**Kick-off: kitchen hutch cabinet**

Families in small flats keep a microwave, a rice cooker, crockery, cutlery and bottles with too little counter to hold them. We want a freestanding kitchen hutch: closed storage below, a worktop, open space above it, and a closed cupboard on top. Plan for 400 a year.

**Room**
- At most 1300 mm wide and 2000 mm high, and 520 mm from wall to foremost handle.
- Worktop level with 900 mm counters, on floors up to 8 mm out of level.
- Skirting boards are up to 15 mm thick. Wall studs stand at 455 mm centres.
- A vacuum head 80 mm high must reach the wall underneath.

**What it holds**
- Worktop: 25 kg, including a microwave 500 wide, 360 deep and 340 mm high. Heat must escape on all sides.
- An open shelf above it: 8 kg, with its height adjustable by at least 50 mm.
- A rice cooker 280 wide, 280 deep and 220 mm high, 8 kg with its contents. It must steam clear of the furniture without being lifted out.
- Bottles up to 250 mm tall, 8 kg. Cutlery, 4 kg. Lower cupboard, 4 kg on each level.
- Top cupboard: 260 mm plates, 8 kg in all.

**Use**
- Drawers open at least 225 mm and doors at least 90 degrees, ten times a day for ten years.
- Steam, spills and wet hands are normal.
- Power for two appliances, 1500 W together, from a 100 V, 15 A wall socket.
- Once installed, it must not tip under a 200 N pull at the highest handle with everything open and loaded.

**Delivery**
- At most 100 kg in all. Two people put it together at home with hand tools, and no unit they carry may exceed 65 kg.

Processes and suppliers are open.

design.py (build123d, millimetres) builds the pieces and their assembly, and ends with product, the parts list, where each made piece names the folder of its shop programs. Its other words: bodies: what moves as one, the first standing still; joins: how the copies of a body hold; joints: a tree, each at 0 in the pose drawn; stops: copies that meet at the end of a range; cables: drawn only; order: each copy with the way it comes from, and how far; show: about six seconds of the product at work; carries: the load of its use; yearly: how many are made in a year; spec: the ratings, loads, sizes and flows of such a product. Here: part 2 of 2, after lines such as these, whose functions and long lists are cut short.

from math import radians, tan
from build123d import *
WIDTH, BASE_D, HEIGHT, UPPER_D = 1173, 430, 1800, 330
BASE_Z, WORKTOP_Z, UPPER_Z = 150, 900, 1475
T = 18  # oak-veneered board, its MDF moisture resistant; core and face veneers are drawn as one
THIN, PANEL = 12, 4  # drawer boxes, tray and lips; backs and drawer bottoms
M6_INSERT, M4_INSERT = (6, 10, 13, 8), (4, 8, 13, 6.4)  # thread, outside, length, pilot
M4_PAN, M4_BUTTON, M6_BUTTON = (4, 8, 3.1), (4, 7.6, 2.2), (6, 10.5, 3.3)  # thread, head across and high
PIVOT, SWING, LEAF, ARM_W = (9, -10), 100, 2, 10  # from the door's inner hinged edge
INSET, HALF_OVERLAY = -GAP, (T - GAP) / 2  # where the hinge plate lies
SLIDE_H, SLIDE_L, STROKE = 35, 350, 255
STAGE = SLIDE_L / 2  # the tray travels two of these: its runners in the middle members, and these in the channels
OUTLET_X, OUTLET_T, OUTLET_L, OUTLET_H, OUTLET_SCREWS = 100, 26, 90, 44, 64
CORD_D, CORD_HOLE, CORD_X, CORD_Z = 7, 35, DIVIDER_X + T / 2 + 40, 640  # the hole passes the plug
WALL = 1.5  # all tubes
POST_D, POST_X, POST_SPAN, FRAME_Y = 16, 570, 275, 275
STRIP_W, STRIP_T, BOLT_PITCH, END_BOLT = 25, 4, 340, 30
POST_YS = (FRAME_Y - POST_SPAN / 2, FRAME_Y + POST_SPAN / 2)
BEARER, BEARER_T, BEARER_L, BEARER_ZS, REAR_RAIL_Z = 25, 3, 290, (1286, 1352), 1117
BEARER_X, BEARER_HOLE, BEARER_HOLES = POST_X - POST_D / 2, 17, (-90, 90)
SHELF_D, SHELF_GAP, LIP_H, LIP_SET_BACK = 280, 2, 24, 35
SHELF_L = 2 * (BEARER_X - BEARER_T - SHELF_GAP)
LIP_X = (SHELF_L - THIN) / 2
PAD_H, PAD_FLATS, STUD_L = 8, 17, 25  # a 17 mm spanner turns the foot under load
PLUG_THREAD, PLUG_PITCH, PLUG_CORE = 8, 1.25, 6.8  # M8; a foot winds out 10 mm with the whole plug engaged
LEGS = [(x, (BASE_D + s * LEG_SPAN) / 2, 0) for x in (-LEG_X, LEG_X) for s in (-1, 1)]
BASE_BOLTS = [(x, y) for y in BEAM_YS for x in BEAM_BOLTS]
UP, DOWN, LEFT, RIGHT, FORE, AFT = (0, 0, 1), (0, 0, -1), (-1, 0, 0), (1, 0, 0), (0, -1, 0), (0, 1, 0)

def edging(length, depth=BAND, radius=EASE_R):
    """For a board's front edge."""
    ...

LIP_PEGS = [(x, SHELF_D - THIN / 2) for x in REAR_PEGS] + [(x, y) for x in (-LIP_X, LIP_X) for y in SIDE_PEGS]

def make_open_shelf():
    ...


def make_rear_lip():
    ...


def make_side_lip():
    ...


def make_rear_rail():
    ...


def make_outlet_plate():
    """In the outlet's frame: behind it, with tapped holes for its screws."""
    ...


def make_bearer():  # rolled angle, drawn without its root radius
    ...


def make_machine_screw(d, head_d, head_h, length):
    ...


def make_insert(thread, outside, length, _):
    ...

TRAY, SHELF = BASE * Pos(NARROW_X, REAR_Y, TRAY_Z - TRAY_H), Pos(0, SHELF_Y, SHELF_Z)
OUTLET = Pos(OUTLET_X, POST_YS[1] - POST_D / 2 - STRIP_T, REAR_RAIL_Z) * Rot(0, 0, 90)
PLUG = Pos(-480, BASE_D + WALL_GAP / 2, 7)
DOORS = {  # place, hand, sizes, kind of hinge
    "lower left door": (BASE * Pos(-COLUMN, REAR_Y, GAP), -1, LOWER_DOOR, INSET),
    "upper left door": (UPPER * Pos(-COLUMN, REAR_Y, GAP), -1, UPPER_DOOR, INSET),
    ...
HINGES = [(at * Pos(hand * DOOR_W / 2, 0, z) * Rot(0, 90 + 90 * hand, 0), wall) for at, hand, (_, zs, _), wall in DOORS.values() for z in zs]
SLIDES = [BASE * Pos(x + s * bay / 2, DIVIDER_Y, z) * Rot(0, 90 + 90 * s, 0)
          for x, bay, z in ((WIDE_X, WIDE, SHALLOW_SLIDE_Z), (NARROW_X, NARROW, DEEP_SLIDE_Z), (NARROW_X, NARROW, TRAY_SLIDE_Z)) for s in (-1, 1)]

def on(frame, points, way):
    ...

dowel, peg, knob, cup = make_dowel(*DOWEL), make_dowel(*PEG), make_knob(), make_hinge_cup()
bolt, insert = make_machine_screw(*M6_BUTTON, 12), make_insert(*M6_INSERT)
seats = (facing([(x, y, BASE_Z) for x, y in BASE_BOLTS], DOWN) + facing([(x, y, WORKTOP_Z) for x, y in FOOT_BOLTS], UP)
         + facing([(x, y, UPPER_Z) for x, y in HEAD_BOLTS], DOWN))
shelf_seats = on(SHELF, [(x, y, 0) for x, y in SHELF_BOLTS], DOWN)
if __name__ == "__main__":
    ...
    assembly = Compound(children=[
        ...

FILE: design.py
        *[Pos(0, FRAME_Y, z) * Rot(0, 0, a) * Pos(-BEARER_X, 0, 0) * make_bearer() for a in (0, 180) for z in BEARER_ZS],  # Bearer
        Pos(0, POST_YS[1], REAR_RAIL_Z) * make_rear_rail(),  # Rear rail-1
        OUTLET * make_outlet_plate(),  # Outlet plate-1
        *[at * insert for at in seats],  # Insert

        *[at * Pos(0, 0, WALL if i < len(BASE_BOLTS) else STRIP_T) * bolt for i, at in enumerate(seats)],  # Bolt
        SHELF * make_open_shelf(),  # Open shelf-1
        SHELF * edging(SHELF_L),  # Open shelf edging-1
        SHELF * Pos(0, SHELF_D - THIN, T) * make_rear_lip(),  # Rear lip-1
        *[SHELF * Pos(x, 0, T) * make_side_lip() for x in (-LIP_X, LIP_X)],  # Side lip
        *[at * peg for at in on(SHELF, [(x, y, T) for x, y in LIP_PEGS], DOWN)],  # Lip dowel
        *[at * make_insert(*M4_INSERT) for at in shelf_seats],  # Shelf insert
        *[at * Pos(0, 0, BEARER_T) * make_machine_screw(*M4_BUTTON, 12) for at in shelf_seats],  # Shelf bolt
    ])


# ---- The product
def c(name, *numbers):
    return [f"{name}-{n}" for n in numbers or [1]]


def run(name, first, count):
    return c(name, *range(first, first + count))


def put(copies, way=UP, travel=60):
    return {"put": copies, "from": way, "travel": travel}


def reach_in(copies, way, aside=0):
    """In from the front, then home against way."""
    return {"put": copies, "path": [[30 * v for v in way], *([[aside, 0, 0]] if aside else []), [0, -500, 0]]}


def made(material, finish, *names):
    return {n: {"folder": n.lower().replace(" ", "_"), "material": material, "finish": finish} for n in names}


def bought(what, *names, **more):
    return {n: {"bought": what, **more} for n in names}


def insert_threads(thread, outside, length, _):
    span = {"from": [0, 0, 0], "to": [0, 0, -length]}
    return [{"male": True, "d": outside, "pitch": -2, **span}, {"male": False, "d": thread, "pitch": {4: 0.7, 6: 1}[thread], **span}]


def join(kind, first, seconds):
    return [[a, b, kind] for a in first for b in seconds]


def copies(steps):
    return [copy for step in steps for copy in step.get("put") or copies(step["steps"]) if copy[0] != "@"]


bodies, joints, stops, joins = {"cabinet": []}, [], [], []
channels, runners = (run(f"Slide {part}", 1, 4) + run(f"Tray slide {part}", 1, 2) for part in ("channel", "runner"))
carried = {"Base left side-1": [0], "Base divider-1": [1, 2, 4], "Base right side-1": [3, 5]}  # the channels on each upright


def edged(copy, strips, way=UP, travel=60):
    """A board gets its front strip, any end strips and its slide channels on the bench, and goes in with them."""
    joins.extend(join("glue", [copy], strips))
    steps = [put([copy]), *[put([strip], side) for strip, side in zip(strips, (FORE, LEFT, RIGHT))]]
    for n in carried.get(copy, ()):
        steps += [put(part, (RIGHT, LEFT)[n % 2]) for part in ([channels[n]], run("Channel screw", 3 * n + 1, 3))]
    return [{"group": f"edged {copy}", "steps": steps}, put([f"@edged {copy}"], way, travel)]


# Leg frame and upper frame
frame_steps = []

for i in (1, 2):
    pair = run("Leg", 2 * i - 1, 2)
    joins += join("weld", c("Cross member", i), pair + c("Base beam", 1, 2)) + join("weld", c("Base beam", i), c("Leg", i, i + 2))
    joins += join("weld", c("Base beam", i), run("Beam cap", 2 * i - 1, 2))
    posts = run("Post", 2 * i - 1, 2)
    joins += join("weld", posts, run("End strip", 2 * i - 1, 2) + run("Bearer", 2 * i - 1, 2))
    joins += join("weld", c("End strip", 2 * i - 1), c("Long strip", 1)) + join("weld", c("End strip", 2 * i), c("Long strip", 2, 3))
    joins += join("weld", c("Rear rail"), posts[1:])
    frame_steps += [{"group": f"ladder {i}", "steps": [
        put(c("End strip", 2 * i - 1)), put(posts), put(c("End strip", 2 * i)), put(run("Bearer", 2 * i - 1, 2), (RIGHT, LEFT)[i - 1])]}]
joins += [[leg, plug, "weld"] for leg, plug in zip(run("Leg", 1, 4), run("Leg plug", 1, 4))]
leg_steps = [put(c("Cross member", 1, 2)), put(c("Leg", 1, 3), FORE), put(c("Leg", 2, 4), AFT), put(run("Leg plug", 1, 4), DOWN),
             put(c("Base beam", 1, 2)), put(run("Beam cap", 1, 4), DOWN), put(run("Foot", 1, 4), DOWN)]
frame_steps += [put(["@ladder 1"]), put(c("Rear rail") + run("Long strip", 1, 3), RIGHT), put(["@ladder 2"], RIGHT),
                put(c("Outlet plate"), FORE), put(c("Outlet"), FORE), put(c("Outlet screw", 1, 2), FORE)]
joins += [["Rear rail-1", "Outlet plate-1", "weld"]]
for i, at in enumerate(LEGS, 1):  # levelling: the thread locks itself under the cabinet's weight
    bodies[f"foot {i}"] = c("Foot", i)
    joints += [{"name": f"foot {i}", "type": "screw", "on": "cabinet", "moves": f"foot {i}", "at": at, "axis": DOWN, "pitch": PLUG_PITCH,
                "range": [0, 360 * (STUD_L / PLUG_PITCH + 1)], "comes_out": True}]
    stops += [{"joint": f"foot {i}", "at": 0, "between": c("Foot", i) + c("Leg plug", i)}]

def carcass(name, top, first_dowel, first_nose, ties):
    """Rails and bay floor between the uprights, these onto the bottom, the back into its grooves, the top on."""
    uprights = [f"{name} {part}-1" for part in ("left side", "divider", "right side")]
    bottom, rear = f"{name} bottom-1", f"{name} back-1"
    steps, untied = edged(uprights[1], c(f"{name} upright edging", 2)), []
    for side in (-1, 1):
        way, wall = (side, 0, 0), uprights[1 + side]
        for copy, strips, dowels in ties.get(side, ()):
            inner, outer = (dowels[:len(dowels) // 2], dowels[len(dowels) // 2:])[::side]
            steps += [put(inner, way), *(edged(copy, strips, way) if strips else [put([copy], way)]), put(outer, way)]
            joins.extend(join("glue", inner, [copy, uprights[1]]) + join("glue", outer, [copy, wall]))
        (steps if side in ties else untied).extend(edged(wall, c(f"{name} upright edging", 2 + side), way if side in ties else UP))
    decks = []
    for k, panel in enumerate((bottom, top)):
        decks += [edged(panel, c("Nose", first_nose + k) + run(f"{name} deck edging", 2 * k + 1, 2))]
        for i, side in enumerate(uprights):
            joins.extend(join("glue", run("Dowel", first_dowel + 9 * k + 3 * i, 3), [panel, side]) + [[panel, side, "glue"]])
    joins.extend(join("glue", [rear], [bottom, top, *uprights]))
    return [{"group": f"{name} uprights", "steps": steps}, *decks[0], put(run("Dowel", first_dowel, 9)), put([f"@{name} uprights"]),
            *untied, put([rear], UP, 760), put(run("Dowel", first_dowel + 9, 9)), *decks[1]]


rails = [(f"Long rail-{n}", [], run("Rail dowel", 4 * n - 3, 4)) for n in (1, 2, 3)]
base_steps = carcass("Base", "Worktop-1", 1, 1, {-1: rails[::2], 1: [("Bay floor-1", c("Bay floor edging"), run("Floor dowel", 1, 6))]})
upper_steps = carcass("Upper", "Upper top-1", 19, 3, {-1: rails[1:2]})
joins += [["Long rail-3", "Worktop-1", "glue"], *join("glue", c("Bay floor"), c("Base divider") + c("Base right side") + c("Base back"))]
base_steps += [put(run("Insert", 1, 6), DOWN), put(run("Insert", 7, 8)), put(c("Bumper", 1, 5), FORE),
               reach_in(c("Shelf pin", 1, 2), RIGHT), reach_in(c("Shelf pin", 3, 4), LEFT),
               *edged("Inside shelf-1", c("Inside shelf edging"), FORE, 430),
               put(c("Grommet"), AFT)]
upper_steps += [put(run("Insert", 15, 12), DOWN), put(c("Bumper", 2, 3, 4), FORE)]
# The bumpers are self-adhesive, and the back's grommet is pushed home past its rubber lip
joins += join("glue", c("Bumper", 1, 5), c("Long rail", 1)) + join("glue", c("Bumper", 2, 4), c("Long rail", 2))
joins += [["Bumper-3", "Upper upright edging-2", "glue"], ["Long rail-2", "Upper top-1", "glue"], ["Grommet-1", "Base back-1", "snap"]]
joins += join("rests", c("Inside shelf"), run("Shelf pin", 1, 4))  # its ends keep the pins in their holes


def drawer_box(name, face, front_screws, knobs):
    sides, ends, bottom = c(f"{name} box side", 1, 2), c(f"{name} box front") + c(f"{name} box back"), c(f"{name} box bottom")
    joins.extend(join("glue", sides, ends) + join("glue", bottom, sides + ends))
    numbers = [len(DOORS) + n for n in knobs]
    return [put(bottom), put(ends[:1], FORE), put(ends[1:], AFT), put(sides[:1], LEFT), put(sides[1:], RIGHT), *face,
            put(front_screws, AFT), put(c("Knob", *numbers), FORE), put(c("Washer", *numbers), AFT), put(c("Drawer knob screw", *knobs), AFT)]


# Drawers and tray. A detent in each slide holds it shut; its latch yields as the drawer goes in, and is pressed to take it out
tray_steps = [put(c("Tray panel")), put(c("Tray batten", 1, 2), DOWN), put(run("Tray dowel", 1, 4), FORE),
              *edged("Tray front-1", c("Tray front edging"), FORE)]
joins += join("glue", c("Tray panel"), c("Tray batten", 1, 2) + c("Tray front") + run("Tray dowel", 1, 2))
joins += join("glue", c("Tray front"), run("Tray dowel", 1, 4)) + [[f"Tray batten-{i}", f"Tray dowel-{i + 2}", "glue"] for i in (1, 2)]
pull_outs = {"black drawer": drawer_box("Shallow", [put(c("Black front"), FORE)], run("Front screw", 1, 3), (1, 2)),
             "deep drawer": drawer_box("Deep", edged("Deep front-1", c("Deep front edging"), FORE), run("Front screw", 4, 4), (3,)),
             "tray": tray_steps}
for i, (name, steps) in enumerate(pull_outs.items()):
    for n, outward in ((2 * i, LEFT), (2 * i + 1, RIGHT)):
        steps += [put([runners[n]], outward), put(run("Runner screw", 3 * n + 1, 3), outward)]
    bodies[name] = copies(steps)
middles = c("Tray slide middle", 1, 2)  # the tray's slides are telescopic: its whole stroke is both stages, SLIDE_L
bodies["left tray slide"], bodies["right tray slide"] = middles[:1], middles[1:]
base_steps += [put(middles, FORE, 400)]
for name, carrier, n, travel, pair, more in (
        ("black drawer", "cabinet", 0, STROKE, [runners[0], channels[0]], {}),
        ("deep drawer", "cabinet", 2, STROKE, [runners[2], channels[2]], {}),
        ("left tray slide", "cabinet", 4, STAGE, [middles[0], channels[4]], {}),
        ("right tray slide", "cabinet", 5, STAGE, [middles[1], channels[5]], {"after": {"left tray slide": STAGE}}),
        ("tray", "left tray slide", 4, STAGE, [runners[4], middles[0]], {})):
    joints += [{"name": name, "type": "slide", "on": carrier, "moves": name, "at": SLIDES[n].position, "axis": FORE,
                "range": [0, travel], "holds_by": pair, **more}]
    stops += [{"joint": name, "at": end, "between": pair} for end in (0, travel)]
tray_out = dict.fromkeys(("tray", "left tray slide", "right tray slide"), STAGE)
for name, steps in pull_outs.items():
    base_steps += [{"group": name, "steps": steps}, put([f"@{name}"], FORE, 430)]

# Each range holds with the rest shut: past 90 degrees a half-overlay door stands before its right-hand neighbours
leaves = c("Lower left door") + c("Upper left door") + c("Upper right door", 1, 2) + c("Lower right door")
rims = c("Lower door edging") + c("Upper door edging", 1, 2, 3) + c("Lower door edging", 2)
for i, (name, (_, hand, _, wall)) in enumerate(DOORS.items()):
    kind, n = ("Inset", 2 * i + 1) if wall == INSET else ("Overlay", 2 * i - 5)
    cups, arms, cup_screws = run(f"{kind} hinge cup", n, 2), run(f"{kind} hinge arm", n, 2), run("Cup screw", 4 * i + 1, 4)
    joins += [[leaves[i], rims[i], "glue"]]
    bodies[name] = [leaves[i], rims[i], *cups, *cup_screws, f"Knob-{i + 1}", f"Washer-{i + 1}", f"Door knob screw-{i + 1}"]
    joints += [{"name": name, "type": "hinge", "on": "cabinet", "moves": name, "at": (HINGES[2 * i][0] * Pos(*PIVOT)).position,
                "axis": [0, 0, hand], "range": [0, SWING], "holds_by": [cups[0], arms[0]]}]
    stops += [{"joint": name, "at": 0, "between": [leaves[i], f"Bumper-{i + 1}"]}, {"joint": name, "at": SWING, "between": [cups[0], arms[0]]}]
    steps = [put([leaves[i]]), put([rims[i]], FORE), put(c("Knob", i + 1), FORE), put(c("Washer", i + 1), AFT), put(c("Door knob screw", i + 1), AFT),
             put([cups[0], arms[0]], AFT), put([cups[1], arms[1]], AFT), put(cup_screws, AFT)]
    (base_steps if "lower" in name else upper_steps).extend(
        [put(run(f"{kind} hinge plate", n, 2), FORE, 120), reach_in(run("Plate screw", 4 * i + 1, 4), (-hand, 0, 0)), {"group": name, "steps": steps}])
for name in DOORS:
    (base_steps if "lower" in name else upper_steps).append(put([f"@{name}"], FORE, 120))

# Open shelf, and the whole. The shelf is bolted fast here; unbolted, it goes on the upper bearers as well
shelf_steps = [*edged("Open shelf-1", c("Open shelf edging")), put(run("Lip dowel", 1, 8)), put(c("Rear lip")), put(c("Side lip", 1, 2)),
               put(run("Shelf insert", 1, 4), DOWN)]
for lip, pegs in (("Rear lip-1", run("Lip dowel", 1, 4)), ("Side lip-1", c("Lip dowel", 5, 6)), ("Side lip-2", c("Lip dowel", 7, 8))):
    joins += join("glue", pegs, [lip, "Open shelf-1"]) + [[lip, "Open shelf-1", "glue"]]
order = [*base_steps, {"group": "leg frame", "steps": leg_steps}, put(["@leg frame"], DOWN), put(run("Bolt", 1, 6), DOWN),
         {"group": "upper frame", "steps": frame_steps}, put(["@upper frame"]), reach_in(run("Bolt", 7, 8), UP, 30),
         {"group": "upper cabinet", "steps": upper_steps}, put(["@upper cabinet"]), reach_in(run("Bolt", 15, 12), DOWN, 30),
         {"group": "open shelf", "steps": shelf_steps}, put(["@open shelf"], FORE, 430), put(run("Shelf bolt", 1, 4), DOWN),
         put(c("Wall bracket", 1, 2), AFT, 120), put(run("Bracket screw", 1, 4)),
         put(c("Plug"), AFT)]  # it is moulded on the outlet's cord

WOOD, STEEL = "#9c5226 oak", {"material": "mild steel S235", "finish": "zinc steel"}
POWDER = "black paint"  # a powder coat
product = {
    "name": "Kitchen hutch",
    "yearly": 400,
    "pieces": {
        **made("MDF", WOOD, "Worktop", "Base bottom", "Base left side", "Base right side", "Base divider", "Base back", "Upper top",
               "Upper bottom", "Upper left side", "Upper right side", "Upper divider", "Upper back",
               "Inside shelf", "Lower left door", "Lower right door", "Upper left door", "Upper right door", "Deep front", "Tray front"),
        **made("plywood", WOOD, "Tray panel", "Tray batten", "Bay floor", "Open shelf"),  # the tray and bay get wet, and the shelf spans the whole width
        **made("MDF", "#23252a paint", "Black front"),
        **made("MDF", "maple", *[f"{box} box {part}" for box in ("Shallow", "Deep") for part in ("side", "front", "back", "bottom")]),  # pale veneer
        **made("oak", WOOD, "Nose", "Rear lip", "Side lip"),
        **made("beech", WOOD, "Long rail"),
        **made("mild steel S235", POWDER, "Post", "Bearer", "Rear rail", "Leg", "Leg plug", "Base beam", "Beam cap", "Cross member"),
        **made("structural steel S355", POWDER, "End strip", "Long strip", "Outlet plate"),  # the strips resist the upper cabinet's sway; the plate is cut from the same flat
        **made("aluminium 6061-T6", "aluminium", "Knob"),
        **bought("sprung clip-on cup hinge 35 mm, 100 degrees, adjustable, inset", "Inset hinge cup", "Inset hinge arm", "Inset hinge plate", grams=25, **STEEL),
        **bought("sprung clip-on cup hinge 35 mm, 100 degrees, adjustable, half overlay", "Overlay hinge cup", "Overlay hinge arm", "Overlay hinge plate", grams=25, **STEEL),
        **bought("ball slide 35 x 12.7 x 350, 35 kg, with hold-in detent and release latch", "Slide channel", "Slide runner", grams=140, **STEEL),
        **bought("full-extension ball slide 35 x 12.7 x 350, 25 kg, with hold-in detent and release latch",
                 "Tray slide channel", "Tray slide middle", "Tray slide runner", grams=110, **STEEL),
        **bought("anti-tip angle bracket 100 x 40 x 40 x 2, packed with its two wall screws and plugs", "Wall bracket", **STEEL),
        **bought("lacquered oak edging 2 mm, off the roll", *[f"{part} edging" for part in (
            "Base deck", "Upper deck", "Base upright", "Upper upright", "Bay floor", "Inside shelf", "Open shelf",
            "Lower door", "Upper door", "Deep front", "Tray front")], material="oak", finish=WOOD),
        **bought("beech dowel 8 x 30", "Dowel", "Rail dowel", "Floor dowel", material="beech", finish="beech"),
        **bought("beech dowel 6 x 25", "Tray dowel", "Lip dowel", material="beech", finish="beech"),
        **bought("WOOD 3.5x16", "Cup screw", "Plate screw", "Channel screw", "Bracket screw"),
        **bought("WOOD 3.5x12", "Runner screw"),
        **bought("WOOD 3.5x25", "Front screw"),
        **bought("ISO7045 M4x30", "Door knob screw"),  # with a thread-locking patch
        **bought("ISO7045 M4x40", "Drawer knob screw"),  # with a thread-locking patch
        **bought("large washer ISO 7093 M4", "Washer", **STEEL),
        **bought("ISO7380 M6x12", "Bolt", finish="blackened steel"),
        **bought("ISO7380 M4x12", "Shelf bolt", finish="blackened steel"),
        **bought("ISO7380 M4x8", "Outlet screw", finish="blackened steel"),
        **bought("screw-in wood insert M6 x 13", "Insert", threads=insert_threads(*M6_INSERT), **STEEL),
        **bought("screw-in wood insert M4 x 13", "Shelf insert", threads=insert_threads(*M4_INSERT), **STEEL),
        **bought("shelf support pin 5 x 16", "Shelf pin", **STEEL),
        **bought("FOOT 8x4", "Bumper"),
        **bought("levelling glide M8 x 25, hexagon pad 17 across flats", "Foot", material="mild steel S235", finish="black plastic",  # a plastic pad on a steel stud
                 threads=[{"male": True, "d": PLUG_THREAD, "pitch": PLUG_PITCH, "from": [0, 0, PAD_H], "to": [0, 0, PAD_H + STUD_L]}]),
        **bought("corded twin outlet 125 V 15 A 1500 W, class II, with overload breaker, shutters and strain relief", "Outlet", material="PC V0", finish="black plastic", grams=90),
        **bought("moulded two-pin plug 125 V 15 A", "Plug", material="PVC", finish="black plastic"),
        **bought("split cord grommet 35 mm", "Grommet", material="rubber", finish="black rubber"),
    },
    "bodies": bodies,
    "joins": joins,
    "joints": joints,
    "stops": stops,
    "cables": [{"d": CORD_D, "finish": "black plastic", "through": [
        ["cabinet", (OUTLET * Pos(-OUTLET_T / 2, OUTLET_L / 4, -OUTLET_H / 2)).position, DOWN],
        *[["cabinet", [OUTLET_X - OUTLET_L / 4, PLUG.position.Y, z], DOWN] for z in (WORKTOP_Z + 30, 200)],
        ["cabinet", [-150, PLUG.position.Y, CORD_D / 2], LEFT], ["cabinet", PLUG.position, LEFT]]}],  # two cores, double insulated
    "order": order,
    "show": [{"move": {**tray_out, "black drawer": STROKE}, "seconds": 1.2},
             {"move": {**dict.fromkeys(tray_out, 0), "black drawer": 0, "deep drawer": STROKE}, "seconds": 1.2},
             {"move": {"deep drawer": 0}, "seconds": 0.8},
             {"move": {name: SWING for name in DOORS}, "seconds": 1.6},
             {"move": {name: 0 for name in DOORS}, "seconds": 1.4}],
    "carries": [{"on": [copy], "newtons": load} for copy, load in (
        ("Worktop-1", 300), ("Open shelf-1", 100), ("Tray panel-1", 100), ("Deep box bottom-1", 100),
        ("Shallow box bottom-1", 50), ("Inside shelf-1", 50), ("Base bottom-1", 50), ("Upper bottom-1", 100))],
    "spec": {"size": [WIDTH, None, HEIGHT], "grams": 84000, "volts": 100, "watts": 1500},  # the watts are what the outlet may supply
}
